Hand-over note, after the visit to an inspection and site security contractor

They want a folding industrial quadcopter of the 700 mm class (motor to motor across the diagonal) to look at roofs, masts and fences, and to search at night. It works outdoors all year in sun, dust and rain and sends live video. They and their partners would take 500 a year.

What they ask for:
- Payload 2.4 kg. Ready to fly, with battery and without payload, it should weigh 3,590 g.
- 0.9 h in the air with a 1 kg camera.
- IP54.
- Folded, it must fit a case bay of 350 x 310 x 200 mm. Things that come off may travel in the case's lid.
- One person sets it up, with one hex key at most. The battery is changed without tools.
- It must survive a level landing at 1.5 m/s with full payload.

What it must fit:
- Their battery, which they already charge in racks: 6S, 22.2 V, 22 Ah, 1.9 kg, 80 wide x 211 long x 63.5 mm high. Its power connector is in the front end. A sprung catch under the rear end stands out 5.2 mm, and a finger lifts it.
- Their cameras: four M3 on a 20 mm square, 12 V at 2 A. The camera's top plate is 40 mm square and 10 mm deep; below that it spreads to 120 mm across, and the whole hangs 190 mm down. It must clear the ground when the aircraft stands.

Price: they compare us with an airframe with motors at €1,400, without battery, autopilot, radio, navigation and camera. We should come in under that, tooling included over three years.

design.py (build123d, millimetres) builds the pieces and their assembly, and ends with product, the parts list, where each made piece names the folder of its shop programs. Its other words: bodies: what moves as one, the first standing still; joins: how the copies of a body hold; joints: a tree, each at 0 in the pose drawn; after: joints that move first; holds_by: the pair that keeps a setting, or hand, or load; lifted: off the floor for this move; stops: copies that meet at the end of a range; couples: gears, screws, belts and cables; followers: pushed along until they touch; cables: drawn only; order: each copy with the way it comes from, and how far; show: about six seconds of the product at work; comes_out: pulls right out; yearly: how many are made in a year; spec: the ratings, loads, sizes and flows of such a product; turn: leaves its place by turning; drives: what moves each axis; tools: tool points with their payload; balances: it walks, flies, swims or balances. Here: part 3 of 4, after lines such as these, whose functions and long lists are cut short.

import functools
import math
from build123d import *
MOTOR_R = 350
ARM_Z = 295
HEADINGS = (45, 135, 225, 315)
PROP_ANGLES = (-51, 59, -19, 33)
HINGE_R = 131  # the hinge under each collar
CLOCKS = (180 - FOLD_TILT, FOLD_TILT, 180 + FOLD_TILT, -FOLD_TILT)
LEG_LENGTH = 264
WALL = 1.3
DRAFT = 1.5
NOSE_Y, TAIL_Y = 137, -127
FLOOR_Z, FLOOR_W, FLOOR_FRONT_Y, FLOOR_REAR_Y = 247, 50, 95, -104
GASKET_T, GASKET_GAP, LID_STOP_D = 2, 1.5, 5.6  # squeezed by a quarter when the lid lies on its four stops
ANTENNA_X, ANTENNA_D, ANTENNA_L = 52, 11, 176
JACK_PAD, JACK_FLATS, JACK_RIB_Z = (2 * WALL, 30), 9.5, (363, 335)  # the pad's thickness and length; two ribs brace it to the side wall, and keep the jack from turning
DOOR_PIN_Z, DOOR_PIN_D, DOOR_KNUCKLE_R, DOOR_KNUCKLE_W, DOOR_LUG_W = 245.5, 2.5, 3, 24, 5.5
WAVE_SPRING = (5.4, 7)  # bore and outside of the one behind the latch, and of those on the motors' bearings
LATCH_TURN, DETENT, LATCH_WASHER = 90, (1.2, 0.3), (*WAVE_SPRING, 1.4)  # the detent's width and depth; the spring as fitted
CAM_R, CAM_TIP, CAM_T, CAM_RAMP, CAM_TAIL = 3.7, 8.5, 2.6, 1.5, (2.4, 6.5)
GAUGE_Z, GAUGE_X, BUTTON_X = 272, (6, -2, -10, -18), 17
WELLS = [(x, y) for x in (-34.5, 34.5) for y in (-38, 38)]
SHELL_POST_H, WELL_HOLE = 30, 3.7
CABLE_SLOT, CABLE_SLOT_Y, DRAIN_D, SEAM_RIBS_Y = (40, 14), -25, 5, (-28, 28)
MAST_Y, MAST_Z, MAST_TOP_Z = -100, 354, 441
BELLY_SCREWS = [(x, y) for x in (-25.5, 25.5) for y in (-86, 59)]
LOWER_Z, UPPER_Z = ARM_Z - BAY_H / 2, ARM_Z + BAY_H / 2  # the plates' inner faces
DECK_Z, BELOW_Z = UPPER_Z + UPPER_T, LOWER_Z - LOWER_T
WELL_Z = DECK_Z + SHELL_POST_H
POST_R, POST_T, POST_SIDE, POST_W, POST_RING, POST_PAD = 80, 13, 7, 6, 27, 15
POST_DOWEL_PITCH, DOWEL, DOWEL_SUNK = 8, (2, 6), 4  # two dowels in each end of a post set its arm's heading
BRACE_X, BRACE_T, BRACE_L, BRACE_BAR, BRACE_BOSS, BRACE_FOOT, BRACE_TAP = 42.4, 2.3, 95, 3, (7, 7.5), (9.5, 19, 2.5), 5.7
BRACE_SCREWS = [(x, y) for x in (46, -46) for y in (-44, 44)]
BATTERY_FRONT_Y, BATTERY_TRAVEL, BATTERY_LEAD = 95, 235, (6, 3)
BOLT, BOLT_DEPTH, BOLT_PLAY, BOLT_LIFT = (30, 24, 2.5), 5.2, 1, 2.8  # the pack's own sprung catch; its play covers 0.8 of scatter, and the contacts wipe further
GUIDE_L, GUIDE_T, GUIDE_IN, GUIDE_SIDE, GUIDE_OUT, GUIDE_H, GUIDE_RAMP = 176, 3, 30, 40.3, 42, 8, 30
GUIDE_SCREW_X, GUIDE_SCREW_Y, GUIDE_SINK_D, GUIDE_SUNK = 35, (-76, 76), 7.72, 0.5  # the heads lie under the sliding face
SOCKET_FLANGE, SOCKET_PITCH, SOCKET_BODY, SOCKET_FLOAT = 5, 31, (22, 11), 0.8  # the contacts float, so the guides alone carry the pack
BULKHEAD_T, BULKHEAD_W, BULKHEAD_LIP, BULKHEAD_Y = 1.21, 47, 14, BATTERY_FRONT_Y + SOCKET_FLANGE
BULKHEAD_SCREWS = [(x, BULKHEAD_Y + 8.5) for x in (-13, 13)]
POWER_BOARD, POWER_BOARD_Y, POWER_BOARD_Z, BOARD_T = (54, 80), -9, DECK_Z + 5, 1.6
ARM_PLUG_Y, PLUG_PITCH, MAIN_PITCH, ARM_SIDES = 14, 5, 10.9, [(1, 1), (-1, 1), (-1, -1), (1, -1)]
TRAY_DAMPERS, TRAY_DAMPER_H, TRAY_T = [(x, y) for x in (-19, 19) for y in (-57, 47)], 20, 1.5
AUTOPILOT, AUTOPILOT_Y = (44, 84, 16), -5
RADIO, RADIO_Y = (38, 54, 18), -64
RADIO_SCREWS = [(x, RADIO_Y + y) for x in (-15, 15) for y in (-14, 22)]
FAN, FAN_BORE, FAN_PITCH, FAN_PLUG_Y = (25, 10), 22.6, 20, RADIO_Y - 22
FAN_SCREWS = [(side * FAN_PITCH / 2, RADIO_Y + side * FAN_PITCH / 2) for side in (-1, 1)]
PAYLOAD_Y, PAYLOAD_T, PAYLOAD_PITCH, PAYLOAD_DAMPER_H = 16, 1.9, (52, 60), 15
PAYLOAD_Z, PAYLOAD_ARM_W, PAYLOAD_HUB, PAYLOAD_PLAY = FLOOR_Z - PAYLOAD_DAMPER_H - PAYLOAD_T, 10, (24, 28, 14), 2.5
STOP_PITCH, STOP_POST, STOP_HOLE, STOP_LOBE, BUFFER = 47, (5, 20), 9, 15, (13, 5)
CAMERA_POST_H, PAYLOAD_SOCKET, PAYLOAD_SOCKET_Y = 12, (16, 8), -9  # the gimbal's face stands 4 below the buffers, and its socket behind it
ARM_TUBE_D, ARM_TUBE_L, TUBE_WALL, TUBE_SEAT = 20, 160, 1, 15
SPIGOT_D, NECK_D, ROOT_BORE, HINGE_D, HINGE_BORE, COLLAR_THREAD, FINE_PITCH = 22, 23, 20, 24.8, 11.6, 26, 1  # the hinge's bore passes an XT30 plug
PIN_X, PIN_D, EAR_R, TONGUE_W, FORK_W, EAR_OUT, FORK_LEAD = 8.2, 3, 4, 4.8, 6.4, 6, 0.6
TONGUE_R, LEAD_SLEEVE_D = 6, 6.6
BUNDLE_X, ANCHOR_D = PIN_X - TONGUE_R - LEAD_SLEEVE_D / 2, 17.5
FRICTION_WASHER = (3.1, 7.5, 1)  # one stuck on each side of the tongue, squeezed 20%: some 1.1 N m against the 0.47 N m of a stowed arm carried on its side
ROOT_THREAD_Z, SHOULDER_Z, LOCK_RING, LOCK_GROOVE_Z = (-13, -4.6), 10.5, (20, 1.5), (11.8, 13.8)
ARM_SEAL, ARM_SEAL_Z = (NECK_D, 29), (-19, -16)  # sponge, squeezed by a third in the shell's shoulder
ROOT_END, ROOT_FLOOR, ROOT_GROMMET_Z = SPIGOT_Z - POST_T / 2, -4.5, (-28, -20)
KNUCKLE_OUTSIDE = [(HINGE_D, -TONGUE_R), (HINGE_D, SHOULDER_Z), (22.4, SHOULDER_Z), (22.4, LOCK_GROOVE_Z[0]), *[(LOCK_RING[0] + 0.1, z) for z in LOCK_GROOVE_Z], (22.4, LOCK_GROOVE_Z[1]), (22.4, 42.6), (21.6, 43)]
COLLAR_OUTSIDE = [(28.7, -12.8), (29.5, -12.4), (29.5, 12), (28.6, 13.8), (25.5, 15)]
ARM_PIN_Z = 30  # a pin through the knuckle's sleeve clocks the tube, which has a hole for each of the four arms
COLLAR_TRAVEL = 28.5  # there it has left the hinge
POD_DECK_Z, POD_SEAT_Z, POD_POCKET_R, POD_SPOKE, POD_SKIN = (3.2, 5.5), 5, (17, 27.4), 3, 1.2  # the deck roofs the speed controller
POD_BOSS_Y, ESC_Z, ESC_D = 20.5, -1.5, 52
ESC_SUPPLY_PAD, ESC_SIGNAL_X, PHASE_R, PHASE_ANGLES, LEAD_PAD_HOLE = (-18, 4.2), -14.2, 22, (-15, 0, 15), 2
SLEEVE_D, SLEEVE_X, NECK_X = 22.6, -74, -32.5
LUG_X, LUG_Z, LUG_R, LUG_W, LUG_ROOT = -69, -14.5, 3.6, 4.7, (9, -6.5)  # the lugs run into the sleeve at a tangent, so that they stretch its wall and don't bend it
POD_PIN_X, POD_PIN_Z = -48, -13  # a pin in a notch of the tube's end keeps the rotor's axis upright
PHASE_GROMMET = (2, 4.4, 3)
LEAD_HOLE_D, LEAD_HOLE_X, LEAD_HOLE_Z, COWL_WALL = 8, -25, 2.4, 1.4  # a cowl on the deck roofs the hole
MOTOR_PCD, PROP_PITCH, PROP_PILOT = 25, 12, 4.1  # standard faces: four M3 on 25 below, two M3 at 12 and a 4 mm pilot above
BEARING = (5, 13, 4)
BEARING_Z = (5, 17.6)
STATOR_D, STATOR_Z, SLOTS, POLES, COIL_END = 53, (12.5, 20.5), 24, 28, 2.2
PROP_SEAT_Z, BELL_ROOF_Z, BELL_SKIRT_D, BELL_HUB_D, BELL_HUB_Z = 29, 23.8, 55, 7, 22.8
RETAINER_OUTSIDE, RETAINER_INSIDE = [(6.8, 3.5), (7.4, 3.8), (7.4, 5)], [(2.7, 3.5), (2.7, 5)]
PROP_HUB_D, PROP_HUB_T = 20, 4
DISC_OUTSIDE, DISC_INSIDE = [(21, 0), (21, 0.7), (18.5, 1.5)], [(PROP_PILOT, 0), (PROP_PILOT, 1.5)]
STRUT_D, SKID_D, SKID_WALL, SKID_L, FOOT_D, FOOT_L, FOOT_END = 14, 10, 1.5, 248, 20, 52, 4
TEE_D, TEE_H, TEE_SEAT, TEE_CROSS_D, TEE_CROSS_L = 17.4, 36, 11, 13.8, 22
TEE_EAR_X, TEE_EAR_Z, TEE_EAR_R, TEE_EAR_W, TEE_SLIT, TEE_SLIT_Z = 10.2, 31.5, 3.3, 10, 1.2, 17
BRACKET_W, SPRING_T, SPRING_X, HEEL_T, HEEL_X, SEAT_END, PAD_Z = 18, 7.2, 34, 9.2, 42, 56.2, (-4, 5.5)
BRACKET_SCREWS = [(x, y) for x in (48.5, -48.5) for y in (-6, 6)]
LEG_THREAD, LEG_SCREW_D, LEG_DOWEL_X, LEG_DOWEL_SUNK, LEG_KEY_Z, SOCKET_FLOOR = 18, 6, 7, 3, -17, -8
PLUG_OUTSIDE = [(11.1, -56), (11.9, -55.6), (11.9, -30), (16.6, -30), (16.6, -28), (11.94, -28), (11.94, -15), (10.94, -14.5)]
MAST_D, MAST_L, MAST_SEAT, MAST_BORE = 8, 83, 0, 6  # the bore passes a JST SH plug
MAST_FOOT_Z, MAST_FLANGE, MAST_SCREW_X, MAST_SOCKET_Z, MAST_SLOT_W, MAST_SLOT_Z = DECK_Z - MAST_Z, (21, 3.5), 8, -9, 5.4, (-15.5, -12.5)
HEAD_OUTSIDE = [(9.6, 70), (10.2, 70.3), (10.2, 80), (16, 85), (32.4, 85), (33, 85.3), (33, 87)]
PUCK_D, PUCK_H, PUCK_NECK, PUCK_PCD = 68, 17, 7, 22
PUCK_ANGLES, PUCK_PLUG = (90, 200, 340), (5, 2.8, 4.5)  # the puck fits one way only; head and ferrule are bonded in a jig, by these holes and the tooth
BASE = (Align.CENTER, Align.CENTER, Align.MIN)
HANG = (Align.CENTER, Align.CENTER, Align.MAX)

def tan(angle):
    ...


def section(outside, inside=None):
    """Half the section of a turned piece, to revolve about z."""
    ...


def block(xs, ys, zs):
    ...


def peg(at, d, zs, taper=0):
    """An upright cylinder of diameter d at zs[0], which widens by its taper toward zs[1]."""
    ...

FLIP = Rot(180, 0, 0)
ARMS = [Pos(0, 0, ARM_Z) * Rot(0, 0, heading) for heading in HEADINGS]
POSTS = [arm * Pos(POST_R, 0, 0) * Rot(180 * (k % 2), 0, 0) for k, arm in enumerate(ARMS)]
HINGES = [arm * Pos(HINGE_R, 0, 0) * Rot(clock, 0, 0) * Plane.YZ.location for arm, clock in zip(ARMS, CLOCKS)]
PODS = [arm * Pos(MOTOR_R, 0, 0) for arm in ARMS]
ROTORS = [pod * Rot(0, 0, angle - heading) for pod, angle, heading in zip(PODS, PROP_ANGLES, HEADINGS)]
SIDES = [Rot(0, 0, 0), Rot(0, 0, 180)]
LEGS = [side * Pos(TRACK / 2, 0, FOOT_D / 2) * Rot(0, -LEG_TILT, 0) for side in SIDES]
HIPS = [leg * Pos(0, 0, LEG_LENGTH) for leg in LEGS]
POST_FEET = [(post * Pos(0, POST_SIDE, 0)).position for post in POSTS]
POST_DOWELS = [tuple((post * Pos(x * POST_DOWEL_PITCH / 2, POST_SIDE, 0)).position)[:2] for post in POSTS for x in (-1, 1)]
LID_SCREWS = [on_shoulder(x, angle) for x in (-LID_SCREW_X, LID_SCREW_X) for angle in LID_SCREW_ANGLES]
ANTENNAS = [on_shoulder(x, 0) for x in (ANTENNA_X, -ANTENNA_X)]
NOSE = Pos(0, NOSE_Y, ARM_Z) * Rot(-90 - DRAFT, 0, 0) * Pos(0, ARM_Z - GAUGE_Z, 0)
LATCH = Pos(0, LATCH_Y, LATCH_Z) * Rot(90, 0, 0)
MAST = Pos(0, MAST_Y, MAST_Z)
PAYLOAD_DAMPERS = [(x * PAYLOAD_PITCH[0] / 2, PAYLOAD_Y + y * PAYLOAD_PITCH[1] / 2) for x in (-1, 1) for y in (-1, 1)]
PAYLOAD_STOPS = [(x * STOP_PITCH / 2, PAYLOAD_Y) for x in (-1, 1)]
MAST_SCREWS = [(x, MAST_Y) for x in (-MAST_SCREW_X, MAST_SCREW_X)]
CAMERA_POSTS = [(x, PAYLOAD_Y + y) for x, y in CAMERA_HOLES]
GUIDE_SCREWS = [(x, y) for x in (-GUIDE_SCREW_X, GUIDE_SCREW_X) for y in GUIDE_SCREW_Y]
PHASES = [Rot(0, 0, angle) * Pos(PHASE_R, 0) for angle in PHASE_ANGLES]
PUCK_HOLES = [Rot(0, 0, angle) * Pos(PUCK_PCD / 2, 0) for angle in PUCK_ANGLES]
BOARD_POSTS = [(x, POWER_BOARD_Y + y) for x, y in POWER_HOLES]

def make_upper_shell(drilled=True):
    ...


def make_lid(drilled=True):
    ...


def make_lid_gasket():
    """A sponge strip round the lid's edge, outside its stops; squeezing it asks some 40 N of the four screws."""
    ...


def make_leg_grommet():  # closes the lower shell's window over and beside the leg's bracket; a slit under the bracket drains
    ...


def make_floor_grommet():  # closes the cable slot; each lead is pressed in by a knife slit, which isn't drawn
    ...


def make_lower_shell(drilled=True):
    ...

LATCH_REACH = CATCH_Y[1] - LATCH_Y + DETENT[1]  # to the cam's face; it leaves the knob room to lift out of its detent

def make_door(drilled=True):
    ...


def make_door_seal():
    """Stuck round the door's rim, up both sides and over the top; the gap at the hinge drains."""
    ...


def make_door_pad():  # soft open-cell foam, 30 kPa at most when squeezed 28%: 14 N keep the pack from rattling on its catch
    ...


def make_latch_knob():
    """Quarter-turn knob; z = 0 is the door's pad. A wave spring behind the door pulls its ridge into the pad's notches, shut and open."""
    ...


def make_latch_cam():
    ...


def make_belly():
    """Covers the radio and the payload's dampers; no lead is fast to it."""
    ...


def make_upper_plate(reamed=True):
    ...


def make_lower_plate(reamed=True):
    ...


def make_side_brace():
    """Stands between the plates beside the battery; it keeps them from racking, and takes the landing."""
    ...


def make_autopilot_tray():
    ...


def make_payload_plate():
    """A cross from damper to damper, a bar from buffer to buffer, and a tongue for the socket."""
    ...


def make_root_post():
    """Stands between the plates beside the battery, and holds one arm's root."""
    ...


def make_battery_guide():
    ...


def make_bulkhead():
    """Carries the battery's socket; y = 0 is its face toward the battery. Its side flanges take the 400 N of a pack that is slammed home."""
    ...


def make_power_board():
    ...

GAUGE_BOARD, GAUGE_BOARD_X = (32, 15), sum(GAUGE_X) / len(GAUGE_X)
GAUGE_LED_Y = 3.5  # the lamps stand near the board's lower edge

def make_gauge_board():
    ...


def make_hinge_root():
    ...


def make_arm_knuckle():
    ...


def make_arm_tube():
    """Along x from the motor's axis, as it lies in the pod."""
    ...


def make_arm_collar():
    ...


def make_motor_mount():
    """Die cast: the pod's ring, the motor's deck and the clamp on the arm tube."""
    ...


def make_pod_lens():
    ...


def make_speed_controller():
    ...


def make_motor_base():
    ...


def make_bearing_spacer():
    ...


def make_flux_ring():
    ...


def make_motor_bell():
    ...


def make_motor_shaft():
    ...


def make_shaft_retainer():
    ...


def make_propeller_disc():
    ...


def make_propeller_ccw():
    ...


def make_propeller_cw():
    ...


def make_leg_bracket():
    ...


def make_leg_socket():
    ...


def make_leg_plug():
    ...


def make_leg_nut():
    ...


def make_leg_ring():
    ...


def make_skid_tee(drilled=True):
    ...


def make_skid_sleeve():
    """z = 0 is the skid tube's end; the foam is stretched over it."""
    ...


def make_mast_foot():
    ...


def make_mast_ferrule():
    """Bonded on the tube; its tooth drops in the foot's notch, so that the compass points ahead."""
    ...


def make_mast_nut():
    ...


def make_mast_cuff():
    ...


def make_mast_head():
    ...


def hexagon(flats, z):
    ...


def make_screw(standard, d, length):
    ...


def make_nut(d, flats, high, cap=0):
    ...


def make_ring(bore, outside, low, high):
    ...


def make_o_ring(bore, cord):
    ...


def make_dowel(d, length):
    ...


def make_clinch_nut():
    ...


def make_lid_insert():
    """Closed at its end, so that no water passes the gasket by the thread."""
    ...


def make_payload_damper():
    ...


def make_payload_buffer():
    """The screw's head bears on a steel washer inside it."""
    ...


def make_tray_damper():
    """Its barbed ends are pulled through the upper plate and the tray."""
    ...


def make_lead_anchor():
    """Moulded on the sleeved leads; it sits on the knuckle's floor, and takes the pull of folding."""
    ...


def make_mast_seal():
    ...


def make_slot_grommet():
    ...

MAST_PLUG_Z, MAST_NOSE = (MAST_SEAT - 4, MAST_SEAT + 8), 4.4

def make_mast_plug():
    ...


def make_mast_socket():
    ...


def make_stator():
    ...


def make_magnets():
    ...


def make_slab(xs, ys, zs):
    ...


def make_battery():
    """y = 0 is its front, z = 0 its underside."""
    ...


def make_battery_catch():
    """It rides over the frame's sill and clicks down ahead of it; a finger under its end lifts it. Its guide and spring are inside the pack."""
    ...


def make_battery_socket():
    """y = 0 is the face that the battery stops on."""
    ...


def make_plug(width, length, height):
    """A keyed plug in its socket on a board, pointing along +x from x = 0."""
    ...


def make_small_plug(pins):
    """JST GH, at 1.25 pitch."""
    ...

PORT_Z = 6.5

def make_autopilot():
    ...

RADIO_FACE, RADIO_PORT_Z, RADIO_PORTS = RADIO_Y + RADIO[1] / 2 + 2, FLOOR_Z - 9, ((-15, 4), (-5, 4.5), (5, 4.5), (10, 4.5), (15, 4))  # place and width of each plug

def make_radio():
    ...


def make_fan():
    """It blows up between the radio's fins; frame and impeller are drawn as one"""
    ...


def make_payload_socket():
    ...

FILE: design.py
def make_puck():
    top = PUCK_NECK + PUCK_H
    with BuildPart() as puck:
        revolve(section([(28, 0), (28, PUCK_NECK), (PUCK_D - 8, PUCK_NECK + 1), (PUCK_D, PUCK_NECK + 4), (PUCK_D, top - 8), (PUCK_D - 0.8, top - 7.6), (PUCK_D, top - 7.2), (PUCK_D, top - 3.5), (PUCK_D - 6, top - 1.2), (30, top)]))
        with BuildSketch(Plane.XY.offset(PUCK_NECK + 3)):
            with Locations((0, 2 - PUCK_D / 2)):
                RectangleRounded(14, 9, 2)
        extrude(amount=9)
        with Locations(PUCK_HOLES):
            Cylinder(2.5 / 2, 5, align=BASE, mode=Mode.SUBTRACT)
        Box(*PUCK_PLUG, align=BASE, mode=Mode.SUBTRACT)
    return puck.part


SMA_D, SMA_TAIL, SMA_SEAL = 6.35, 11, (1, 0.8)  # the sealing washer, free and squeezed


def make_antenna():
    with BuildPart() as antenna:
        revolve(section([(ANTENNA_D + 0.5, 2), (ANTENNA_D + 0.5, 56), (ANTENNA_D - 1.5, 57), (ANTENNA_D - 1.5, 59), (ANTENNA_D, 60), (ANTENNA_D - 0.5, ANTENNA_L)]))
        fillet(antenna.edges().group_by(Axis.Z)[-1], 4)
        add(peg((0, 0), SMA_D, (2, 9.5)), mode=Mode.SUBTRACT)
    return antenna.part


def make_antenna_jack():
    """Its hexagon is drawn hard against the shell's pad, and has a recess for the seal."""
    seat = -JACK_PAD[0]
    with BuildPart() as jack:
        extrude(hexagon(JACK_FLATS, seat), -2.2)
        Cylinder(JACK_FLATS / 2 + 0.45, 20, mode=Mode.INTERSECT)
        add(peg((0, 0), 8.8, (seat, seat - SMA_SEAL[1])), mode=Mode.SUBTRACT)
        revolve(section([(3.5, -SMA_TAIL), (3.5, -4), (SMA_D, -4), (SMA_D, 9)]))
    return jack.part


ANTENNA_PLUG, ANTENNA_PLUG_AT = (4, 14, 3), (29.5, 44)  # diameter, length, and height over the deck


def make_antenna_plug():
    """A mated pair in its clip, along +y from y = 0; fingers reach it through the lid's opening."""
    d, long, high = ANTENNA_PLUG
    with BuildPart() as plug:
        add(Pos(0, 0, high) * Rot(-90, 0, 0) * peg((0, 0), d, (0, long)))
        add(block((-3, 3), (0, long / 2), (0, high + 1)))
    return plug.part


def make_gauge_lamp():
    with BuildPart() as lamp:
        revolve(section([(3.8, 0), (3.8, 1), (3, 1), (3, 5.2)]))
        fillet(lamp.edges().group_by(Axis.Z)[-1], 1.4)
        with GridLocations(2.54, 0, 2, 1):
            Box(0.5, 0.5, 3, align=HANG)
    return lamp.part


BUTTON_TAIL = 14


def make_power_button():
    with BuildPart() as button:
        revolve(section([(8, -BUTTON_TAIL), (8, 0), (10.5, 0), (9.5, 1.2), (6, 1.2), (5.6, 2)]))
    return button.part


# ---- Places of the fastenings and units
def under(places, z):
    """Screws that go in from below."""
    return [Pos(p[0], p[1], z) * FLIP for p in places]


def over(places, z):
    return [Pos(p[0], p[1], z) for p in places]


def on_pods(places):
    return [pod * place for pod in PODS for place in places]


FEET = [(p.X, p.Y) for p in POST_FEET]
TRAY_Z, BOARD_TOP = DECK_Z + TRAY_DAMPER_H, POWER_BOARD_Z + BOARD_T
GUIDES = [Pos(0, 0, z) * side * turn for z, turn in ((LOWER_Z, Rot(0, 0, 0)), (UPPER_Z, FLIP)) for side in SIDES]
SKID_ENDS = [leg * Rot(turn, 0, 0) * Pos(0, 0, SKID_L / 2) for leg in LEGS for turn in (90, -90)]

WASHER_Y = (TONGUE_W + FORK_W) / 4 - FRICTION_WASHER[2] / 2
PROP_SEATS = [rotor * Pos(0, 0, PROP_SEAT_Z) for rotor in ROTORS]
BEARING_SEATS = on_pods([Pos(0, 0, z) for z in BEARING_Z])
PUCK_SCREWS = [MAST * hole * Pos(0, 0, HEAD_OUTSIDE[3][1]) * FLIP for hole in PUCK_HOLES]
EDGE_X, FRONT_EDGE_Y, REAR_EDGE_Y = POWER_BOARD[0] / 2, POWER_BOARD_Y + POWER_BOARD[1] / 2, POWER_BOARD_Y - POWER_BOARD[1] / 2
ARM_PLUG, MAIN_PLUG, RADIO_PLUG_Y = (10, 24, 5.2), (21, 36, 10), -29
SMALL_PINS = {"autopilot": 6, "radio": 2, "payload": 4}  # JST GH: no lead fits another's socket
POD_PLUG, POD_PLUG_X = (13.6, 22, 5.4), -92
ARM_PLUGS = [Pos(x * (EDGE_X - 11), y * ARM_PLUG_Y, BOARD_TOP) * Rot(0, 0, 90 - 90 * x) for x, y in ARM_SIDES]

if __name__ == "__main__":
    m3x5, m3x6, m3x8, m3x10, m3x16 = (make_screw("ISO7380", 3, length) for length in (5, 6, 8, 10, 16))
    propellers = make_propeller_ccw(), make_propeller_cw()

    def copies(piece, places):
        return [place * piece for place in places]

    assembly = Compound(children=[
        make_lower_shell(),  # Lower shell-1
        make_upper_shell(),  # Upper shell-1
        make_lid(),  # Lid-1
        make_lid_gasket(),  # Lid gasket-1
        *copies(make_lid_insert(), [screw * Pos(0, 0, -WALL - GASKET_GAP) for screw in LID_SCREWS]),  # Lid insert
        *copies(m3x6, LID_SCREWS),  # Lid screw
        make_door(),  # Door-1
        Pos(-17.5, FLOOR_REAR_Y, DOOR_PIN_Z) * Rot(0, 90, 0) * make_dowel(DOOR_PIN_D, 35),  # Door pin-1
        Pos(0, TAIL_Y + WALL, ARM_Z) * Rot(-90 - DRAFT, 0, 0) * Pos(0, -16, 0) * make_door_pad(),  # Door pad-1
        make_door_seal(),  # Door seal-1
        LATCH * make_latch_knob(),  # Latch knob-1
        LATCH * make_latch_cam(),  # Latch cam-1
        LATCH * make_ring(*LATCH_WASHER[:2], -LATCH_REACH, LATCH_WASHER[2] - LATCH_REACH),  # Latch washer-1
        LATCH * Pos(0, 0, -LATCH_REACH - CAM_T) * FLIP * make_screw("TAPPING", 2.2, 6.5),  # Latch screw-1
        make_belly(),  # Belly-1
        *copies(m3x16, under(BELLY_SCREWS, FLOOR_Z - WALL)),  # Belly screw
        Pos(0, 0, BELOW_Z) * make_lower_plate(),  # Lower plate-1
        Pos(0, 0, UPPER_Z) * make_upper_plate(),  # Upper plate-1
        *copies(make_clinch_nut(), over(BELLY_SCREWS, LOWER_Z)),  # Plate nut
        *copies(make_root_post(), POSTS),  # Root post
        *copies(m3x8, under(FEET, BELOW_Z) + over(FEET, DECK_Z)),  # Post screw
        *copies(make_dowel(*DOWEL), under(POST_DOWELS, LOWER_Z + DOWEL_SUNK) + over(POST_DOWELS, UPPER_Z - DOWEL_SUNK)),  # Post dowel
        *copies(make_side_brace(), [Pos(0, 0, ARM_Z) * side for side in SIDES]),  # Side brace
        *copies(m3x6, under(BRACE_SCREWS, BELOW_Z) + over(BRACE_SCREWS, DECK_Z)),  # Brace screw
        *copies(make_battery_guide(), GUIDES),  # Battery guide
        *copies(make_screw("ISO10642", 3, 6), over(GUIDE_SCREWS, LOWER_Z + GUIDE_T - GUIDE_SUNK) + under(GUIDE_SCREWS, UPPER_Z - GUIDE_T + GUIDE_SUNK)),  # Guide screw
        *copies(make_clinch_nut(), under(GUIDE_SCREWS, BELOW_Z) + over(GUIDE_SCREWS, DECK_Z)),  # Guide nut
        Pos(0, BULKHEAD_Y, ARM_Z) * make_bulkhead(),  # Bulkhead-1
        *copies(make_clinch_nut(), over(BULKHEAD_SCREWS, LOWER_Z + BULKHEAD_T) + under(BULKHEAD_SCREWS, UPPER_Z - BULKHEAD_T)),  # Bulkhead nut
        *copies(m3x6, under(BULKHEAD_SCREWS, BELOW_Z) + over(BULKHEAD_SCREWS, DECK_Z)),  # Bulkhead screw
        Pos(0, BATTERY_FRONT_Y, ARM_Z) * make_battery_socket(),  # Battery socket-1
        *copies(m3x5, [Pos(x * SOCKET_PITCH / 2, BULKHEAD_Y + BULKHEAD_T, ARM_Z) * Rot(-90, 0, 0) for x in (-1, 1)]),  # Socket screw
        Pos(0, BATTERY_FRONT_Y, LOWER_Z + GUIDE_T) * make_battery(),  # Battery-1
        Pos(0, BATTERY_FRONT_Y, LOWER_Z + GUIDE_T) * make_battery_catch(),  # Battery catch-1
        *copies(make_nut(3, 5.5, SHELL_POST_H), over(WELLS, DECK_Z)),  # Shell post
        *copies(m3x6, under(WELLS, UPPER_Z) + over(WELLS, WELL_Z + WALL)),  # Shell screw
        Pos(0, POWER_BOARD_Y, POWER_BOARD_Z) * make_power_board(),  # Power board-1
        *copies(make_ring(3.2, 6, 0, POWER_BOARD_Z - DECK_Z), over(BOARD_POSTS, DECK_Z)),  # Board spacer
        *copies(m3x10, over(BOARD_POSTS, BOARD_TOP)),  # Board screw
        *copies(make_clinch_nut(), under(BOARD_POSTS, UPPER_Z)),  # Board nut
        *copies(make_plug(*ARM_PLUG), ARM_PLUGS),  # Arm plug
        Pos(0, FRONT_EDGE_Y - 18, BOARD_TOP) * Rot(0, 0, 90) * make_plug(*MAIN_PLUG),  # Main plug-1
        Pos(0, REAR_EDGE_Y + 5, BOARD_TOP) * Rot(0, 0, -90) * make_small_plug(SMALL_PINS["autopilot"]),  # Autopilot plug-1
        Pos(EDGE_X - 5, RADIO_PLUG_Y, BOARD_TOP) * make_small_plug(SMALL_PINS["radio"]),  # Radio plug-1
        Pos(5 - EDGE_X, 0, BOARD_TOP) * Rot(0, 0, 180) * make_small_plug(SMALL_PINS["payload"]),  # Small plug-1
        *copies(make_tray_damper(), over(TRAY_DAMPERS, DECK_Z)),  # Tray damper
        Pos(0, 0, TRAY_Z) * make_autopilot_tray(),  # Autopilot tray-1
        Pos(0, 0, TRAY_Z + TRAY_T) * make_autopilot(),  # Autopilot-1
        Pos(0, 0, FLOOR_Z) * make_radio(),  # Radio-1
        *copies(m3x6, over(RADIO_SCREWS, FLOOR_Z + WALL)),  # Radio screw
        Pos(0, RADIO_Y, FLOOR_Z - RADIO[2]) * make_fan(),  # Radio fan-1
        *copies(make_screw("ISO4762", 2.5, 14), under(FAN_SCREWS, FLOOR_Z - RADIO[2] - FAN[1])),  # Fan screw
        Pos(0, CABLE_SLOT_Y, FLOOR_Z - 0.6) * make_floor_grommet(),  # Floor grommet-1
        Pos(0, PAYLOAD_Y, PAYLOAD_Z) * make_payload_plate(),  # Payload plate-1
        Pos(0, PAYLOAD_SOCKET_Y, PAYLOAD_Z) * make_payload_socket(),  # Payload socket-1
        *copies(make_nut(3, 5.5, CAMERA_POST_H), under(CAMERA_POSTS, PAYLOAD_Z)),  # Camera post
        *copies(m3x6, over(CAMERA_POSTS, PAYLOAD_Z + PAYLOAD_T)),  # Camera screw
        *copies(make_payload_damper(), over(PAYLOAD_DAMPERS, PAYLOAD_Z + PAYLOAD_T)),  # Payload damper
        *copies(m3x6, under(PAYLOAD_DAMPERS, PAYLOAD_Z)),  # Payload screw
        *copies(m3x16, over(PAYLOAD_DAMPERS + PAYLOAD_STOPS, LOWER_Z)),  # Damper screw
        *copies(make_ring(3, STOP_POST[0], 0, STOP_POST[1]), under(PAYLOAD_STOPS, FLOOR_Z)),  # Stop post
        *copies(make_payload_buffer(), under(PAYLOAD_STOPS, FLOOR_Z - STOP_POST[1])),  # Payload buffer
        *copies(m3x8, under(PAYLOAD_STOPS, FLOOR_Z - STOP_POST[1] - BUFFER[1] / 2)),  # Buffer screw
        NOSE * Pos(GAUGE_BOARD_X, -GAUGE_LED_Y, -4 - BOARD_T) * make_gauge_board(),  # Gauge board-1
        *copies(make_gauge_lamp(), [NOSE * Pos(x, 0, -4) for x in GAUGE_X]),  # Gauge lamp
        NOSE * Pos(BUTTON_X, 0, 0) * make_power_button(),  # Power button-1
        NOSE * Pos(BUTTON_X, 0, -WALL) * FLIP * make_nut(8, 10, 2),  # Button nut-1
        *copies(make_antenna_jack(), ANTENNAS),  # Antenna jack
        *copies(make_ring(SMA_D, 8.4, -SMA_SEAL[0] / 2, SMA_SEAL[0] / 2), [jack * Pos(0, 0, -JACK_PAD[0] - SMA_SEAL[1] / 2) for jack in ANTENNAS]),  # Antenna seal
        *copies(make_nut(SMA_D, 8, 2), ANTENNAS),  # Antenna nut
        *copies(make_antenna(), ANTENNAS),  # Antenna
        *copies(make_antenna_plug(), [Pos(side * ANTENNA_PLUG_AT[0], ANTENNA_PLUG_AT[1], DECK_Z) for side in (1, -1)]),  # Antenna plug
        MAST * make_mast_foot(),  # Mast foot-1
        *copies(m3x5, under(MAST_SCREWS, UPPER_Z)),  # Mast screw
        MAST * make_mast_socket(),  # Mast socket-1
        MAST * make_slot_grommet(),  # Slot grommet-1
        MAST * make_mast_seal(),  # Mast seal-1
        MAST * make_mast_plug(),  # Mast plug-1
        MAST * make_mast_ferrule(),  # Mast ferrule-1
        MAST * make_mast_nut(),  # Mast nut-1
        MAST * make_ring(MAST_D - 2 * TUBE_WALL, MAST_D, MAST_SEAT, MAST_SEAT + MAST_L),  # Mast tube-1
        MAST * make_mast_cuff(),  # Mast cuff-1
        MAST * make_mast_head(),  # Mast head-1
        Pos(0, MAST_Y, MAST_TOP_Z) * make_puck(),  # Navigation puck-1
        Pos(0, MAST_Y, MAST_TOP_Z) * make_slab(*[(-size / 2, size / 2) for size in PUCK_PLUG[:2]], (0, PUCK_PLUG[2])),  # Puck plug-1
        *copies(make_screw("ISO7380", 2.5, 6), PUCK_SCREWS),  # Puck screw
        *copies(make_hinge_root(), HINGES),  # Hinge root
        *copies(m3x5, [post * Rot(turn, 0, 0) * Pos(0, 0, POST_PAD) for post in POSTS for turn in (90, -90)]),  # Root screw
        *copies(make_dowel(PIN_D, 2 * EAR_OUT), [hinge * Pos(PIN_X, EAR_OUT, 0) * Rot(90, 0, 0) for hinge in HINGES]),  # Hinge pin
        *copies(make_ring(LEAD_SLEEVE_D + 0.8, ROOT_BORE + 1, *ROOT_GROMMET_Z), HINGES),  # Root grommet
        *copies(make_ring(*ARM_SEAL, *ARM_SEAL_Z), HINGES),  # Arm seal
        *copies(make_arm_knuckle(), HINGES),  # Arm knuckle
        *copies(make_ring(*FRICTION_WASHER[:2], 0, FRICTION_WASHER[2]), [hinge * Pos(PIN_X, 0, 0) * Rot(turn, 0, 0) * Pos(0, 0, WASHER_Y) for hinge in HINGES for turn in (90, -90)]),  # Hinge washer
        *copies(make_lead_anchor(), HINGES),  # Lead anchor
        *copies(make_arm_collar(), HINGES),  # Arm collar
        *copies(make_o_ring(*LOCK_RING), [hinge * Pos(0, 0, sum(LOCK_GROOVE_Z) / 2) for hinge in HINGES]),  # Collar ring
        *copies(make_arm_tube(), PODS),  # Arm tube
        *copies(make_dowel(*DOWEL), [hinge * Pos(KNUCKLE_OUTSIDE[2][0] / 2 - 0.1, 0, ARM_PIN_Z) * Rot(0, -90, 0) for hinge in HINGES]),  # Arm pin
        *copies(make_dowel(*DOWEL), on_pods([Pos(POD_PIN_X, 0, POD_PIN_Z)])),  # Pod pin
        *copies(make_plug(*POD_PLUG), on_pods([Pos(POD_PLUG_X, 0, -POD_PLUG[2] / 2)])),  # Pod plug
        *copies(make_motor_mount(), PODS),  # Motor mount
        *copies(make_ring(5.6, LEAD_HOLE_D + 0.5, 0, 4), on_pods([Pos(NECK_X, 0, LEAD_HOLE_Z) * Rot(0, 90, 0)])),  # Pod grommet
        *copies(make_ring(*PHASE_GROMMET[:2], POD_DECK_Z[0], POD_DECK_Z[0] + PHASE_GROMMET[2]), on_pods(PHASES)),  # Phase grommet
        *copies(make_screw("ISO4762", 2.5, 10), on_pods([Pos(LUG_X, -LUG_W, LUG_Z) * Rot(90, 0, 0)])),  # Clamp screw
        *copies(make_speed_controller(), on_pods([Pos(0, 0, ESC_Z) * FLIP])),  # Speed controller
        *copies(make_slab((6.5, 16.5), (-5.5, 5.5), (ESC_Z, ESC_Z + 5.5)), PODS),  # Thermal pad
        *copies(make_pod_lens(), PODS),  # Pod lens
        *copies(make_screw("ISO7380", 2.5, 8), on_pods(under([(0, POD_BOSS_Y), (0, -POD_BOSS_Y)], ESC_Z - BOARD_T - 1.5))),  # Lens screw
        *copies(make_motor_base(), PODS),  # Motor base
        *copies(m3x6, on_pods([Rot(0, 0, a) * Pos(MOTOR_PCD / 2, 0, POD_DECK_Z[0]) * FLIP for a in HEADINGS])),  # Motor screw
        *copies(make_stator(), PODS),  # Stator
        *copies(make_ring(8.1, BEARING[1], 0, BEARING[2]), BEARING_SEATS),  # Bearing outer ring
        *copies(make_ring(BEARING[0], 7.6, 0, BEARING[2]), BEARING_SEATS),  # Bearing inner ring
        *copies(make_bearing_spacer(), on_pods([Pos(0, 0, BEARING_Z[0] + BEARING[2])])),  # Bearing spacer
        *copies(make_motor_bell(), ROTORS),  # Motor bell
        *copies(make_flux_ring(), ROTORS),  # Flux ring
        *copies(make_magnets(), ROTORS),  # Magnets
        *copies(make_motor_shaft(), ROTORS),  # Motor shaft
        *copies(make_ring(*WAVE_SPRING, BEARING_Z[1] + BEARING[2], BELL_HUB_Z), ROTORS),  # Bearing spring
        *copies(make_shaft_retainer(), ROTORS),  # Shaft retainer
        *copies(make_screw("ISO7380", 2.5, 6), [rotor * Pos(0, 0, RETAINER_OUTSIDE[0][1]) * FLIP for rotor in ROTORS]),  # Retainer screw
        *copies(propellers[0], PROP_SEATS[0::2]),  # Propeller CCW
        *copies(propellers[1], PROP_SEATS[1::2]),  # Propeller CW
        *copies(make_propeller_disc(), [seat * Pos(0, 0, PROP_HUB_T) for seat in PROP_SEATS]),  # Propeller disc
        *copies(m3x10, [seat * Pos(x * PROP_PITCH / 2, 0, PROP_HUB_T + DISC_OUTSIDE[-1][1]) for seat in PROP_SEATS for x in (-1, 1)]),  # Propeller screw
        *copies(make_leg_grommet(), SIDES),  # Leg grommet
        make_leg_bracket(),  # Leg bracket-1
        *copies(m3x10, over(BRACKET_SCREWS, LOWER_Z + BRACE_FOOT[2])),  # Bracket screw
        *copies(make_leg_socket(), HIPS),  # Leg socket
        *copies(make_screw("ISO4762", LEG_SCREW_D, 12), [hip * Pos(0, 0, SOCKET_FLOOR) * FLIP for hip in HIPS]),  # Leg screw
        *copies(make_dowel(*DOWEL), [hip * Pos(LEG_DOWEL_X, 0, PAD_Z[0] - LEG_DOWEL_SUNK) for hip in HIPS]),  # Leg dowel
        *copies(make_dowel(PIN_D, 16), [hip * Pos(0, 8, LEG_KEY_Z + 1) * Rot(90, 0, 0) for hip in HIPS]),  # Leg key
        *copies(make_leg_plug(), HIPS),  # Leg plug
        *copies(make_leg_nut(), HIPS),  # Leg nut
        *copies(make_leg_ring(), HIPS),  # Leg ring
        *copies(make_ring(STRUT_D - 2 * TUBE_WALL, STRUT_D, TEE_SEAT, LEG_LENGTH + PLUG_OUTSIDE[2][1]), LEGS),  # Leg strut
        *copies(make_skid_tee(), LEGS),  # Skid tee
        *copies(make_screw("ISO4762", 2.5, 14), [leg * Pos(TEE_EAR_X, -TEE_EAR_W / 2, TEE_EAR_Z) * Rot(90, 0, 0) for leg in LEGS]),  # Tee screw
        *copies(make_nut(2.5, 5, 2, 2.75), [leg * Pos(TEE_EAR_X, TEE_EAR_W / 2, TEE_EAR_Z) * Rot(-90, 0, 30) for leg in LEGS]),  # Tee nut
        *copies(make_ring(SKID_D - 2 * SKID_WALL, SKID_D, -SKID_L / 2, SKID_L / 2), [leg * Rot(90, 0, 0) for leg in LEGS]),  # Skid tube
        *copies(make_skid_sleeve(), SKID_ENDS),  # Skid sleeve
    ])


# ---- Wiring
def lead(d, finish, corners, body="frame", place=Location(), slack=3.3):
    """A cable by its corners, each rounded; a corner may name the body that it lies on."""
    points = [(place * Pos(*c[:3])).position for c in corners]
    owners = [c[3] if len(c) > 3 else body for c in corners]
    ways = [(b - a).normalized() for a, b in zip(points, points[1:])]
    through = [(owners[0], points[0], ways[0])]
    for owner, corner, a, b in zip(owners[1:], points[1:], ways, ways[1:]):
        turn = a.get_angle(b)
        reach = slack * d * tan(turn / 2)
        if turn > 50:
            middle = corner + (b - a).normalized() * slack * d * (1 / math.cos(math.radians(turn / 2)) - 1)
            through += [(owner, corner - a * reach, a), (owner, middle, (a + b).normalized()), (owner, corner + b * reach, b)]
        elif turn > 0.5:
            reach = max(reach, 0.8 * d)
            through += [(owner, corner - a * reach, a), (owner, corner + b * reach, b)]
        else:
            through.append((owner, corner, a))
    through.append((owners[-1], points[-1], ways[-1]))
    return rounded(d, finish, through)


def rounded(d, finish, through):
    return {"d": d, "finish": finish, "through": [[owner, [round(v, 2) for v in p], [round(v, 3) for v in way]] for owner, p, way in through]}


RED, BLACK, GREY, BROWN = "red rubber", "black rubber", "grey rubber", "#8a5a2b plastic"
PLUG_Z, PORTS_Z, UNDER_Z = BOARD_TOP + 2.6, TRAY_Z + TRAY_T + PORT_Z, FLOOR_Z + 6.3
PORT_X, PORT_FRONT, PORT_REAR = AUTOPILOT[0] / 2 + 2, AUTOPILOT_Y + AUTOPILOT[1] / 2 + 2, AUTOPILOT_Y - AUTOPILOT[1] / 2 - 2
RISER_X = 47
COIL_R, COIL_TURNS = 6.5, 4


def coil(k, start, count=24):
    """Slack between the anchor and the pod's plug: a lead leaves the sleeve at a place of the hinge, and winds along the tube."""
    first, long = (ARMS[k].inverse() * HINGES[k] * Pos(*start[0], TUBE_SEAT)).position, MOTOR_R + POD_PLUG_X - HINGE_R - TUBE_SEAT

    def at(part):
        swell, angle = math.sin(math.pi / 2 * min(1, 3 * part, 3 - 3 * part)) ** 2, start[2] + 2 * math.pi * COIL_TURNS * part
        y, z = ((1 - swell) * (a + (b - a) * part) + swell * COIL_R * c for a, b, c in zip((first.Y, first.Z), start[1], (math.cos(angle), math.sin(angle))))
        return (ARMS[k] * Pos(first.X + long * part, y, z)).position

    return [(f"arm {k + 1}", at(n / count), (at(min(1, n / count + 0.001)) - at(n / count - 0.001)).normalized()) for n in range(1, count + 1)]


def arm_leads(k):
    """Supply and signal from the body through the hinge to a plug in the tube, and on to the speed controller; three phases from there.
    From the root's mouth to the anchor the leads share a braided sleeve, which slides in the root's grommet. Folding draws 22 mm out of a slack loop of 40, and an elastic cord draws them back.
    The plug lies between the anchor and the pod's grommet, with 50 mm of slack, and bears no pull. The pod is changed as a unit: it slides off the tube, and draws the plug out after it."""
    (sx, sy), arm, leads, plug, hinge = ARM_SIDES[k], f"arm {k + 1}", [], MOTOR_R + POD_PLUG_X, HINGES[k]
    twist = (CLOCKS[k] + 270) % 360 - 180  # it lays the supply leads side by side on the tongue

    def along(r, side, z, body=arm):
        return (*(ARMS[k] * Pos(r, side * sx * sy, z)).position, body)

    def sleeved(side, z):
        """The corners of a lead's way in the sleeve, from its place in the bundle."""
        stations = ((ROOT_END + 4, 0, 0, "frame"), (ROOT_END + 16, 0.5, 0, "frame"), (ROOT_GROMMET_Z[0], 1, 0, "frame"), (-12, 1, BUNDLE_X, "frame"), (SHOULDER_Z, 1, BUNDLE_X, arm))
        return [(*((ARMS[k] * Rot(part * twist, 0, 0) * Pos(HINGE_R + run, side * sx * sy, z)).position + hinge.x_axis.direction * shift), body) for run, part, shift, body in stations]

    def to_plug(d, finish, start, side, z):
        inner, held = lead(d, finish, start + sleeved(side, z)), hinge.inverse() * Pos(*sleeved(side, z)[-1][:3])
        angle = math.atan2(z, side * sx * sy) + math.radians(twist) / 2
        return {**inner, "through": inner["through"] + rounded(d, finish, coil(k, (tuple(held.position)[:2], (side * sx * sy, z), angle)))["through"]}

    for hand, x in ((1, 51.2), (-1, 54)):
        y, z, side = ARM_PLUG_Y - hand * PLUG_PITCH / 2, ARM_Z - 0.7, hand * 1.4
        finish = RED if hand * sx * sy > 0 else BLACK
        start = [(sx * px, sy * py, pz) for px, py, pz in ((EDGE_X + 13, y, PLUG_Z), (x, y, PLUG_Z), (x, y, z - 25), (x, y + 18, z - 25), (x, y + 18, z), (x, x + side * math.sqrt(2), z))]
        leads.append(to_plug(2.6, finish, start, side, -0.7))
        leads.append(lead(2.6, finish, [along(plug + POD_PLUG[1], side, 0), along(MOTOR_R - 60, side, 0), along(MOTOR_R - 45, side, 1.7), along(MOTOR_R - 26, side, 1.7),
                                        along(MOTOR_R + ESC_SUPPLY_PAD[0], math.copysign(ESC_SUPPLY_PAD[1], side), ESC_Z + 1.3)]))
    start = [(sx * px, sy * py, pz) for px, py, pz in ((PORT_X, 20, PORTS_Z), (57, 20, PORTS_Z), (57, 20, ARM_Z - 26), (57, 34, ARM_Z - 26), (57, 34, ARM_Z + 2.6), (49, 49, ARM_Z + 2.6))]
    leads.append(to_plug(2, GREY, start, 0, 1.4))
    leads.append(lead(2, GREY, [along(plug + POD_PLUG[1], 0, 2), along(MOTOR_R - 60, 0, 2.6), along(MOTOR_R - 45, 0, 3.7), along(MOTOR_R - 25, 0, 3.7), along(MOTOR_R + ESC_SIGNAL_X, 0, ESC_Z + 1)]))
    leads.append(lead(LEAD_SLEEVE_D, "black fabric", sleeved(0, 0)[::2]))
    for angle in PHASE_ANGLES:
        leads.append(lead(2.2, BLACK, [(PHASE_R, 0, ESC_Z), (PHASE_R, 0, STATOR_Z[0] - COIL_END)], arm, PODS[k] * Rot(0, 0, angle)))
    return leads


def retractor(side):
    """A silicone cord, 45 long and stretched to 85, tied to the leads of the front and the rear arm; it pulls each with 2 to 4 N."""
    return lead(1.6, "blue rubber", [(side * x, y, ARM_Z - 2.6) for x, y in ((52.6, 42), (49, 28), (49, -28), (52.6, -42))])


def antenna_leads(side, jack):
    """The radio's lead ends at a plug on the deck; the jack's own pigtail loops to it, and is parted through the lid before the shell is lifted."""
    (x, y), (_, long, high), tail = ANTENNA_PLUG_AT, ANTENNA_PLUG, (jack * Pos(0, 0, -SMA_TAIL - 9)).position
    z = DECK_Z + high
    rising = from_radio(side * 15, CABLE_SLOT_Y, side) + [(side * RISER_X, CABLE_SLOT_Y, z), (side * x, -5, z), (side * x, y, z)]
    loop = [(side * x, y + long, z), (side * x, y + long + 8, z), (side * x, y + long + 8, tail.Z), (side * 41, y + 2, tail.Z), tuple(tail), tuple((jack * Pos(0, 0, -SMA_TAIL)).position)]
    return [lead(1.8, BROWN, corners) for corners in (rising, loop)]


def from_radio(x, y, side):
    return [(x, RADIO_FACE, RADIO_PORT_Z), (x, y, RADIO_PORT_Z), (x, y, UNDER_Z), (side * RISER_X, y, UNDER_Z)]


def nose_point(x, y, z):
    return tuple((NOSE * Pos(x, y, z)).position)


SOCKET_BACK, PAYLOAD_BACK, FAN_TOP = BATTERY_FRONT_Y + 14, PAYLOAD_SOCKET_Y - PAYLOAD_SOCKET[1] / 2 - 1.5, FLOOR_Z - RADIO[2]

# Supply rails
#   22.2 V (25.2 V full), 32 A in hover at 6 kg, 88 A at most: battery with its own switch, fuse and cell protection -> battery socket -> 10 AWG pair -> XT90 -> shunt on the power board.
#     The autopilot reads that shunt and holds the sum to 88 A; on a full pack it caps the throttle at what 22.2 V gives.
#   22.2 V, 23 A at most each: power board -> XT30 -> 16 AWG pair through the hinge -> pod plug -> speed controller (shunt and current limit, 500 uF, 40 A bridge, pod lamps) -> three phase leads -> stator
#   22.2 V, 0.3 A, behind a 1 A fuse of its own: power board -> 2-pin plug -> radio, whose 5 V outlet runs its fan
#   12 V, 2 A, behind a fuse: converter on the power board -> 4-pin plug -> payload socket, and nothing else
#   5 V, 2 A: converter on the power board -> 6-pin plug -> autopilot (with the current and voltage signals) -> gauge board, and by the mast's plug the navigation puck
# Signals, in the grey leads: autopilot -> twisted pair to each speed controller, which finds the rotor's angle from the phase voltages and brakes it electrically;
#   autopilot -> puck (CAN), gauge board (I2C), radio and the battery's data pins; the camera's video from the payload socket -> radio -> two antenna plugs -> antennas.
# Stop: the power button tells the battery to open its switch, which cuts all four drives; in flight the autopilot disarms them.
CABLES = [
    *[lead(5, finish, [(x, SOCKET_BACK, ARM_Z), (x, 126, ARM_Z), (x, 126, BOARD_TOP + 5), (x, FRONT_EDGE_Y + 18, BOARD_TOP + 5)]) for x, finish in ((MAIN_PITCH / 2, RED), (-MAIN_PITCH / 2, BLACK))],
    *[cable for k in range(4) for cable in arm_leads(k)], retractor(1), retractor(-1),
    *[lead(d, finish, [(x, REAR_EDGE_Y - 3, PLUG_Z), (x, -67, PLUG_Z), (x, -67, PORTS_Z), (x, PORT_REAR, PORTS_Z)]) for x, d, finish in ((2.2, 1.4, RED), (0, 2, GREY), (-2.2, 1.4, BLACK))],
    *[cable for x, d, finish in ((1.5, 1.2, RED), (0, 1.8, GREY), (-1.5, 1.2, BLACK)) for cable in (
        lead(d, finish, [(x, MAST_Y, MAST_TOP_Z), (x, MAST_Y, MAST_Z + MAST_PLUG_Z[1])], "mast"),
        lead(d, finish, [(x, MAST_Y, MAST_Z + MAST_SOCKET_Z), *[(x + dx, y, MAST_Z + MAST_SLOT_Z[0]) for dx, y in ((0, MAST_Y), (0, -88), (10, -79), (10, -70))], (10 + x, -70, PORTS_Z), (10 + x, PORT_REAR, PORTS_Z)]))],
    lead(2, GREY, [(0, SOCKET_BACK, ARM_Z + 3), (0, 118, ARM_Z + 3), (0, 118, DECK_Z + 5), (0, 76, DECK_Z + 5), (0, 60, PORTS_Z), (0, PORT_FRONT, PORTS_Z)]),
    *[lead(d, finish, [nose_point(x - 16, -8, -4 - BOARD_T), nose_point(x - 16, -8, -18), (x - 16, 118.5, DECK_Z + 6), (x - 16, 80, DECK_Z + 6), (x - 10, 60, PORTS_Z), (x - 10, PORT_FRONT, PORTS_Z)])
      for x, d, finish in ((-2.5, 1.4, RED), (0, 2, GREY), (2.5, 1.4, BLACK))],
    *[lead(1.2, finish, [nose_point(BUTTON_X + x, 0, -BUTTON_TAIL), nose_point(BUTTON_X + x, 0, -31), (8 + x, 106, ARM_Z - 12), (8 + x, 106, ARM_Z - SOCKET_BODY[1] / 2)]) for x, finish in ((1.5, RED), (-1.5, BLACK))],
    *[cable for side, jack in zip((1, -1), ANTENNAS) for cable in antenna_leads(side, jack)],
    *[lead(1.4, finish, from_radio(5, CABLE_SLOT_Y - 4 + y, 1) + [(RISER_X, RADIO_PLUG_Y + y, PLUG_Z), (EDGE_X + 3, RADIO_PLUG_Y + y, PLUG_Z)]) for y, finish in ((0.8, RED), (-0.8, BLACK))],
    lead(2, GREY, from_radio(-5, CABLE_SLOT_Y - 3, -1) + [(-RISER_X, -29, PORTS_Z), (-PORT_X, -29, PORTS_Z)]),
    *[lead(1.4, finish, [(x, PAYLOAD_BACK, RADIO_PORT_Z), (x, CABLE_SLOT_Y + 4 + x, RADIO_PORT_Z), (x, CABLE_SLOT_Y + 4 + x, UNDER_Z), (-RISER_X, CABLE_SLOT_Y + 4 + x, UNDER_Z), (-RISER_X, CABLE_SLOT_Y + 4 + x, 280),
                         (-RISER_X, x, 315), (-RISER_X, x, PLUG_Z), (-EDGE_X - 3, x, PLUG_Z)]) for x, finish in ((0.8, RED), (-0.8, BLACK))],
    lead(1.6, GREY, [(8, PAYLOAD_BACK, RADIO_PORT_Z), (8, -18, RADIO_PORT_Z), (9, -25, RADIO_PORT_Z - 7), (10, -32, RADIO_PORT_Z), (10, RADIO_FACE, RADIO_PORT_Z)]),  # its sag follows the payload's swing
    *[lead(1, finish, [(x, FAN_PLUG_Y, FAN_TOP - 2), (x, FAN_PLUG_Y, FAN_TOP - 7), (x, RADIO_Y - FAN[0] / 2, FAN_TOP - 7)]) for x, finish in ((0.8, RED), (-0.8, BLACK))],
]


# ---- The product
def made(name, material, finish, **more):
    return {name: {"folder": name.lower().replace(" ", "_"), "material": material, "finish": finish, **more}}


def bought(name, what, finish=None, material=None, grams=None, **more):
    given = {"bought": what, "finish": finish, "material": material, "grams": grams, **more}
    return {name: {key: value for key, value in given.items() if value is not None}}


def thread(male, d, pitch, start, end):
    return {"male": male, "d": d, "pitch": pitch, "from": list(start), "to": list(end)}


def coaxial(male, d, pitch, low, high):
    return [thread(male, d, pitch, (0, 0, low), (0, 0, high))]


def names(piece, *numbers):
    return [f"{piece}-{n}" for n in numbers]


def several(piece, count, first=1):
    return names(piece, *range(first, first + count))


def each(k, *pieces):
    """The copies that belong to arm or leg k: a name, or (name, copies of it on each)."""
    return [copy for piece in pieces for copy in (several(piece[0], piece[1], piece[1] * (k - 1) + 1) if isinstance(piece, tuple) else [f"{piece}-{k}"])]


def spot(place, *point):
    return [round(v, 3) for v in (place * Pos(*point)).position]


def way(place, *direction):
    return [round(v, 5) for v in (place * Pos(*direction)).position - place.position]


def put(copies, direction=None, travel=30):
    copies = [copies] if isinstance(copies, str) else copies
    return {"put": copies, "from": list(direction), "travel": travel} if direction else {"put": copies}


def group(name, *steps):
    return {"group": name, "steps": list(steps)}


UP, DOWN, FORE, AFT = (0, 0, 1), (0, 0, -1), (0, 1, 0), (0, -1, 0)
ALUMINIUM, ANODISED, WHITE, CARBON, STAINLESS = "aluminium 6061-T6", "#1b1b1d anodised", "#eeeeee plastic", "#2b2c2e plastic", "stainless steel"
PACK = "smart lithium battery pack 6S 22.2 V 22 Ah, 1900 g, with switch, protection board, thermistor and spring-loaded catch"
MOTOR_KIT = "brushless outrunner motor kit 5308, 24 slots, 28 poles, N42SH magnets 1.6 thick, 340 KV, 25.2 V, 28 A"
SPRING = "crest-to-crest wave spring 5.4 x 7, 3 turns of 2.5 waves, 0.18 thick, preset, free height 1.9, 16 N/mm"
ARM_NUMBERS, LEG_NUMBERS = (1, 2, 3, 4), (1, 2)
SPIN = (1, -1, 1, -1)
BOARD_PLUGS = [*several("Arm plug", 4), "Autopilot plug-1", "Radio plug-1", "Small plug-1", "Main plug-1"]
PARKED = {f"rotor {k}": (heading - angle + 90) % 180 - 90 for k, heading, angle in zip(ARM_NUMBERS, HEADINGS, PROP_ANGLES)}  # blades along their arms
COLLAR_RUN = MOTOR_R + SLEEVE_X - HINGE_R - COLLAR_OUTSIDE[-1][1]  # it is captive on the tube, between knuckle and pod
UNSCREWED, UNLATCHED = 360 * COLLAR_TRAVEL / FINE_PITCH, {"latch.turn": LATCH_TURN}


def arm_steps(k):
    hinge, pod = HINGES[k - 1], PODS[k - 1]
    out, back, one = way(hinge, 0, 0, 1), way(hinge, 0, 0, -1), lambda *pieces: each(k, *pieces)
    propeller = f"Propeller {'CCW' if k % 2 else 'CW'}-{(k + 1) // 2}"
    rotor = group(f"rotor {k}", put(one("Motor bell")), put(one("Motor shaft"), UP, 40), put(one("Flux ring"), DOWN), put(one("Magnets"), DOWN), put(one("Bearing spring"), DOWN))
    motor = group(f"motor {k}", put(one("Motor base")), put(names("Bearing outer ring", 2 * k) + names("Bearing inner ring", 2 * k), DOWN), put(one("Bearing spacer"), DOWN),
                  put(names("Bearing outer ring", 2 * k - 1) + names("Bearing inner ring", 2 * k - 1), DOWN), put(one("Stator"), UP), rotor, put(f"@rotor {k}", UP, 40),
                  put(one("Shaft retainer"), DOWN), put(one("Retainer screw"), DOWN))
    pods = group(f"pod {k}", put(one("Motor mount")), put(one("Pod grommet"), back, 50), put(one("Pod pin"), DOWN), put(one(("Phase grommet", 3)), UP),
                 motor, put(f"@motor {k}", UP), put(one(("Motor screw", 4)), DOWN), put(one("Thermal pad"), DOWN), put(one("Speed controller"), DOWN),
                 put(one("Pod lens"), DOWN), put(one(("Lens screw", 2)), DOWN))
    post = group(f"post {k}", put(one("Root post")), put(one(("Post dowel", 2)), DOWN, 10), put(several("Post dowel", 2, 2 * k + 7), UP, 10))
    knuckle = group(f"knuckle {k}", put(one("Arm knuckle")), put(names("Hinge washer", 2 * k - 1), way(hinge, 0, -1, 0), 12), put(names("Hinge washer", 2 * k), way(hinge, 0, 1, 0), 12),
                    put(one("Collar ring"), out, 40), put(one("Lead anchor"), out, 40), put(one("Arm tube"), out, 40), put(one("Arm pin"), way(hinge, 1, 0, 0), 12))
    arm = group(f"arm {k}", put(one("Hinge root")), put(one("Root grommet"), back, 45), put(one("Arm seal"), back, 50), post, put(f"@post {k}", back),
                put(names("Root screw", 2 * k - 1), way(POSTS[k - 1], 0, -1, 0)), put(names("Root screw", 2 * k), way(POSTS[k - 1], 0, 1, 0)),
                knuckle, put(f"@knuckle {k}", out), put(one("Hinge pin"), way(hinge, 0, 1, 0)), put(one("Arm collar"), out, 200), put(one("Pod plug"), out, 60),
                pods, put(f"@pod {k}", out, 40), put(one("Clamp screw"), way(pod, 0, -1, 0)))
    return [arm, put(f"@arm {k}", UP, 20)], [put(propeller, UP), put(one("Propeller disc"), UP), put(one(("Propeller screw", 2)), UP)]


def leg_steps(k):
    leg = LEGS[k - 1]
    up, down, fore, aft, one = way(leg, 0, 0, 1), way(leg, 0, 0, -1), way(leg, 0, 1, 0), way(leg, 0, -1, 0), lambda *pieces: each(k, *pieces)
    hip = group(f"hip {k}", put(one("Leg socket")), put(one("Leg dowel"), up))
    skid = group(f"skid {k}", put(one("Skid tee")), put(one("Skid tube"), fore, 150), put(names("Skid sleeve", 2 * k - 1), aft, 60), put(names("Skid sleeve", 2 * k), fore, 60))
    nut = group(f"leg nut {k}", put(one("Leg nut")), put(one("Leg ring"), down))
    strut = group(f"leg {k}", put(one("Leg strut")), put(one("Leg plug"), up), nut, put(f"@leg nut {k}", down, 250), skid, put(f"@skid {k}", down, 40), put(one("Tee screw"), aft), put(one("Tee nut"), fore))
    return [hip, put(f"@hip {k}", down), put(one("Leg screw"), down, 40), put(one("Leg key"), fore)], [strut, put(f"@leg {k}", down, 30)]


ORDER = [
    put("Lower plate-1"), put(several("Plate nut", 4), UP), put(several("Guide nut", 4), DOWN), put(several("Battery guide", 2), UP), put(several("Guide screw", 4), UP),
    group("bulkhead", put("Bulkhead-1"), put(several("Bulkhead nut", 2), UP, 10), put(several("Bulkhead nut", 2, 3), DOWN, 10), put("Battery socket-1", AFT), put(several("Socket screw", 2), FORE)),
    put("@bulkhead", UP), put(several("Bulkhead screw", 2), DOWN), put(several("Side brace", 2), UP), put(several("Brace screw", 4), DOWN),
    *[step for k in ARM_NUMBERS for step in arm_steps(k)[0]], put(several("Post screw", 4), DOWN),
    group("lower shell", put("Lower shell-1"), put("Radio-1", DOWN), put(several("Radio screw", 4), UP), put("Radio fan-1", DOWN), put(several("Fan screw", 2), DOWN),
          put("Floor grommet-1", UP), put("Leg bracket-1", (1, 0, 0), 150), put(several("Leg grommet", 2), UP, 60),
          put("Power button-1", way(NOSE, 0, 0, 1)), put("Button nut-1", way(NOSE, 0, 0, -1), 20),
          group("gauge", put("Gauge board-1"), put(several("Gauge lamp", 4), way(NOSE, 0, 0, 1))), put("@gauge", way(NOSE, 0, 0, -1), 15)),
    put("@lower shell", DOWN, 60), put(several("Bracket screw", 4), UP, 15),
    group("payload", put("Payload plate-1"), put("Payload socket-1", UP), put(several("Camera post", 4), DOWN), put(several("Camera screw", 4), UP), put(several("Payload damper", 4), UP),
          put(several("Payload screw", 4), DOWN)),
    put("@payload", DOWN), put(several("Damper screw", 4), UP), put(several("Stop post", 2), DOWN), put(several("Damper screw", 2, 5), UP), put(several("Payload buffer", 2), DOWN), put(several("Buffer screw", 2), DOWN),
    *[step for k in LEG_NUMBERS for step in leg_steps(k)[0]],
    group("deck", put("Upper plate-1"), put(several("Board nut", 4), DOWN), put(several("Guide nut", 4, 5), UP), put(several("Battery guide", 2, 3), DOWN), put(several("Guide screw", 4, 5), DOWN),
          put(several("Shell post", 4), UP), put(several("Shell screw", 4), DOWN), put(several("Board spacer", 4), UP),
          group("power board", put("Power board-1"), put(BOARD_PLUGS, UP)), put("@power board", UP, 40), put(several("Board screw", 4), UP),
          put(several("Tray damper", 4), UP), put("Autopilot tray-1", UP), put("Autopilot-1", UP), put(several("Antenna plug", 2), UP),
          group("mast foot", put("Mast foot-1"), put("Mast socket-1", UP), put("Slot grommet-1", FORE, 10)), put("@mast foot", UP), put(several("Mast screw", 2), DOWN)),
    put("@deck", UP), put(several("Post screw", 4, 5) + several("Brace screw", 4, 5) + several("Bulkhead screw", 2, 3), UP),
    put("Belly-1", DOWN, 40), put(several("Belly screw", 4), DOWN, 50),  # once the radio's leads are plugged in
    group("upper shell", put("Upper shell-1"), *[put(f"Lid insert-{k}", way(screw, 0, 0, 1), 15) for k, screw in enumerate(LID_SCREWS, 1)], put("Mast seal-1", UP, 15),
          *[step for k, jack in enumerate(ANTENNAS, 1) for step in (put(f"Antenna seal-{k}", way(jack, 0, 0, -1), 8), put(f"Antenna jack-{k}", way(jack, 0, 0, -1), 15),
                                                                    put(f"Antenna nut-{k}", way(jack, 0, 0, 1), 15))]),
    put("@upper shell", UP, 100), put(several("Shell screw", 4, 5), UP), group("lid", put("Lid-1"), put("Lid gasket-1", DOWN)), put("@lid", UP),
    *[put(f"Lid screw-{k}", way(screw, 0, 0, 1), 15) for k, screw in enumerate(LID_SCREWS, 1)],
    *[put(f"Antenna-{k}", way(jack, 0, 0, 1), 15) for k, jack in enumerate(ANTENNAS, 1)],
    group("mast", put("Mast tube-1"), put("Mast ferrule-1", DOWN), group("mast nut", put("Mast nut-1"), put("Mast cuff-1", UP)), put("@mast nut", UP, 85), put("Mast head-1", UP), put("Mast plug-1", DOWN),
          group("puck", put("Navigation puck-1"), put("Puck plug-1", DOWN, 10)), put("@puck", UP), put(several("Puck screw", 3), DOWN, 12)),
    put("@mast", UP, 40),
    *[step for k in LEG_NUMBERS for step in leg_steps(k)[1]],
    put("Battery-1", AFT, BATTERY_TRAVEL), {"put": ["Battery catch-1"], "path": [[0, 0, BOLT_LIFT], [0, -40, 0]]},  # the catch comes with the pack, over the sill, and drops
    group("door", put("Door-1"), put("Door pad-1", FORE), put("Door seal-1", UP, 10), put("Latch knob-1", AFT), put("Latch washer-1", FORE, 15), put("Latch cam-1", FORE, 15), put("Latch screw-1", FORE, 15)),
    {"put": ["@door"], "path": [[0, 0, -4.8], [0, -40, 0]]}, put("Door pin-1", (1, 0, 0), 45),
    *[step for k in ARM_NUMBERS for step in arm_steps(k)[1]],
]

product = {
    "name": "Industrial quadcopter, 700 mm, folding",
    "yearly": 500,
    "pieces": {
        **made("Lower shell", "ASA", WHITE), **made("Upper shell", "ASA", WHITE), **made("Lid", "ASA", WHITE), **made("Door", "ASA", WHITE),
        **made("Door pad", "foam", "black foam"), **made("Leg grommet", "foam", "#e0e0e0 rubber"), **made("Floor grommet", "foam", "black foam"),
        **made("Latch knob", "PA6-GF30", "#8c8c8e plastic"), **made("Latch cam", "PA6-GF30", "#8c8c8e plastic"), **made("Belly", "ASA", "#38383a plastic"),
        **made("Lower plate", "aluminium 7075-T6", ANODISED), **made("Upper plate", "aluminium 7075-T6", ANODISED), **made("Side brace", "aluminium 7075-T6", ANODISED),
        **made("Autopilot tray", "phenolic laminate", CARBON), **made("Payload plate", "aluminium 7075-T6", ANODISED),
        **made("Root post", ALUMINIUM, ANODISED), **made("Battery guide", "HDPE", "black plastic"), **made("Bulkhead", "aluminium 5052-H32", ANODISED),
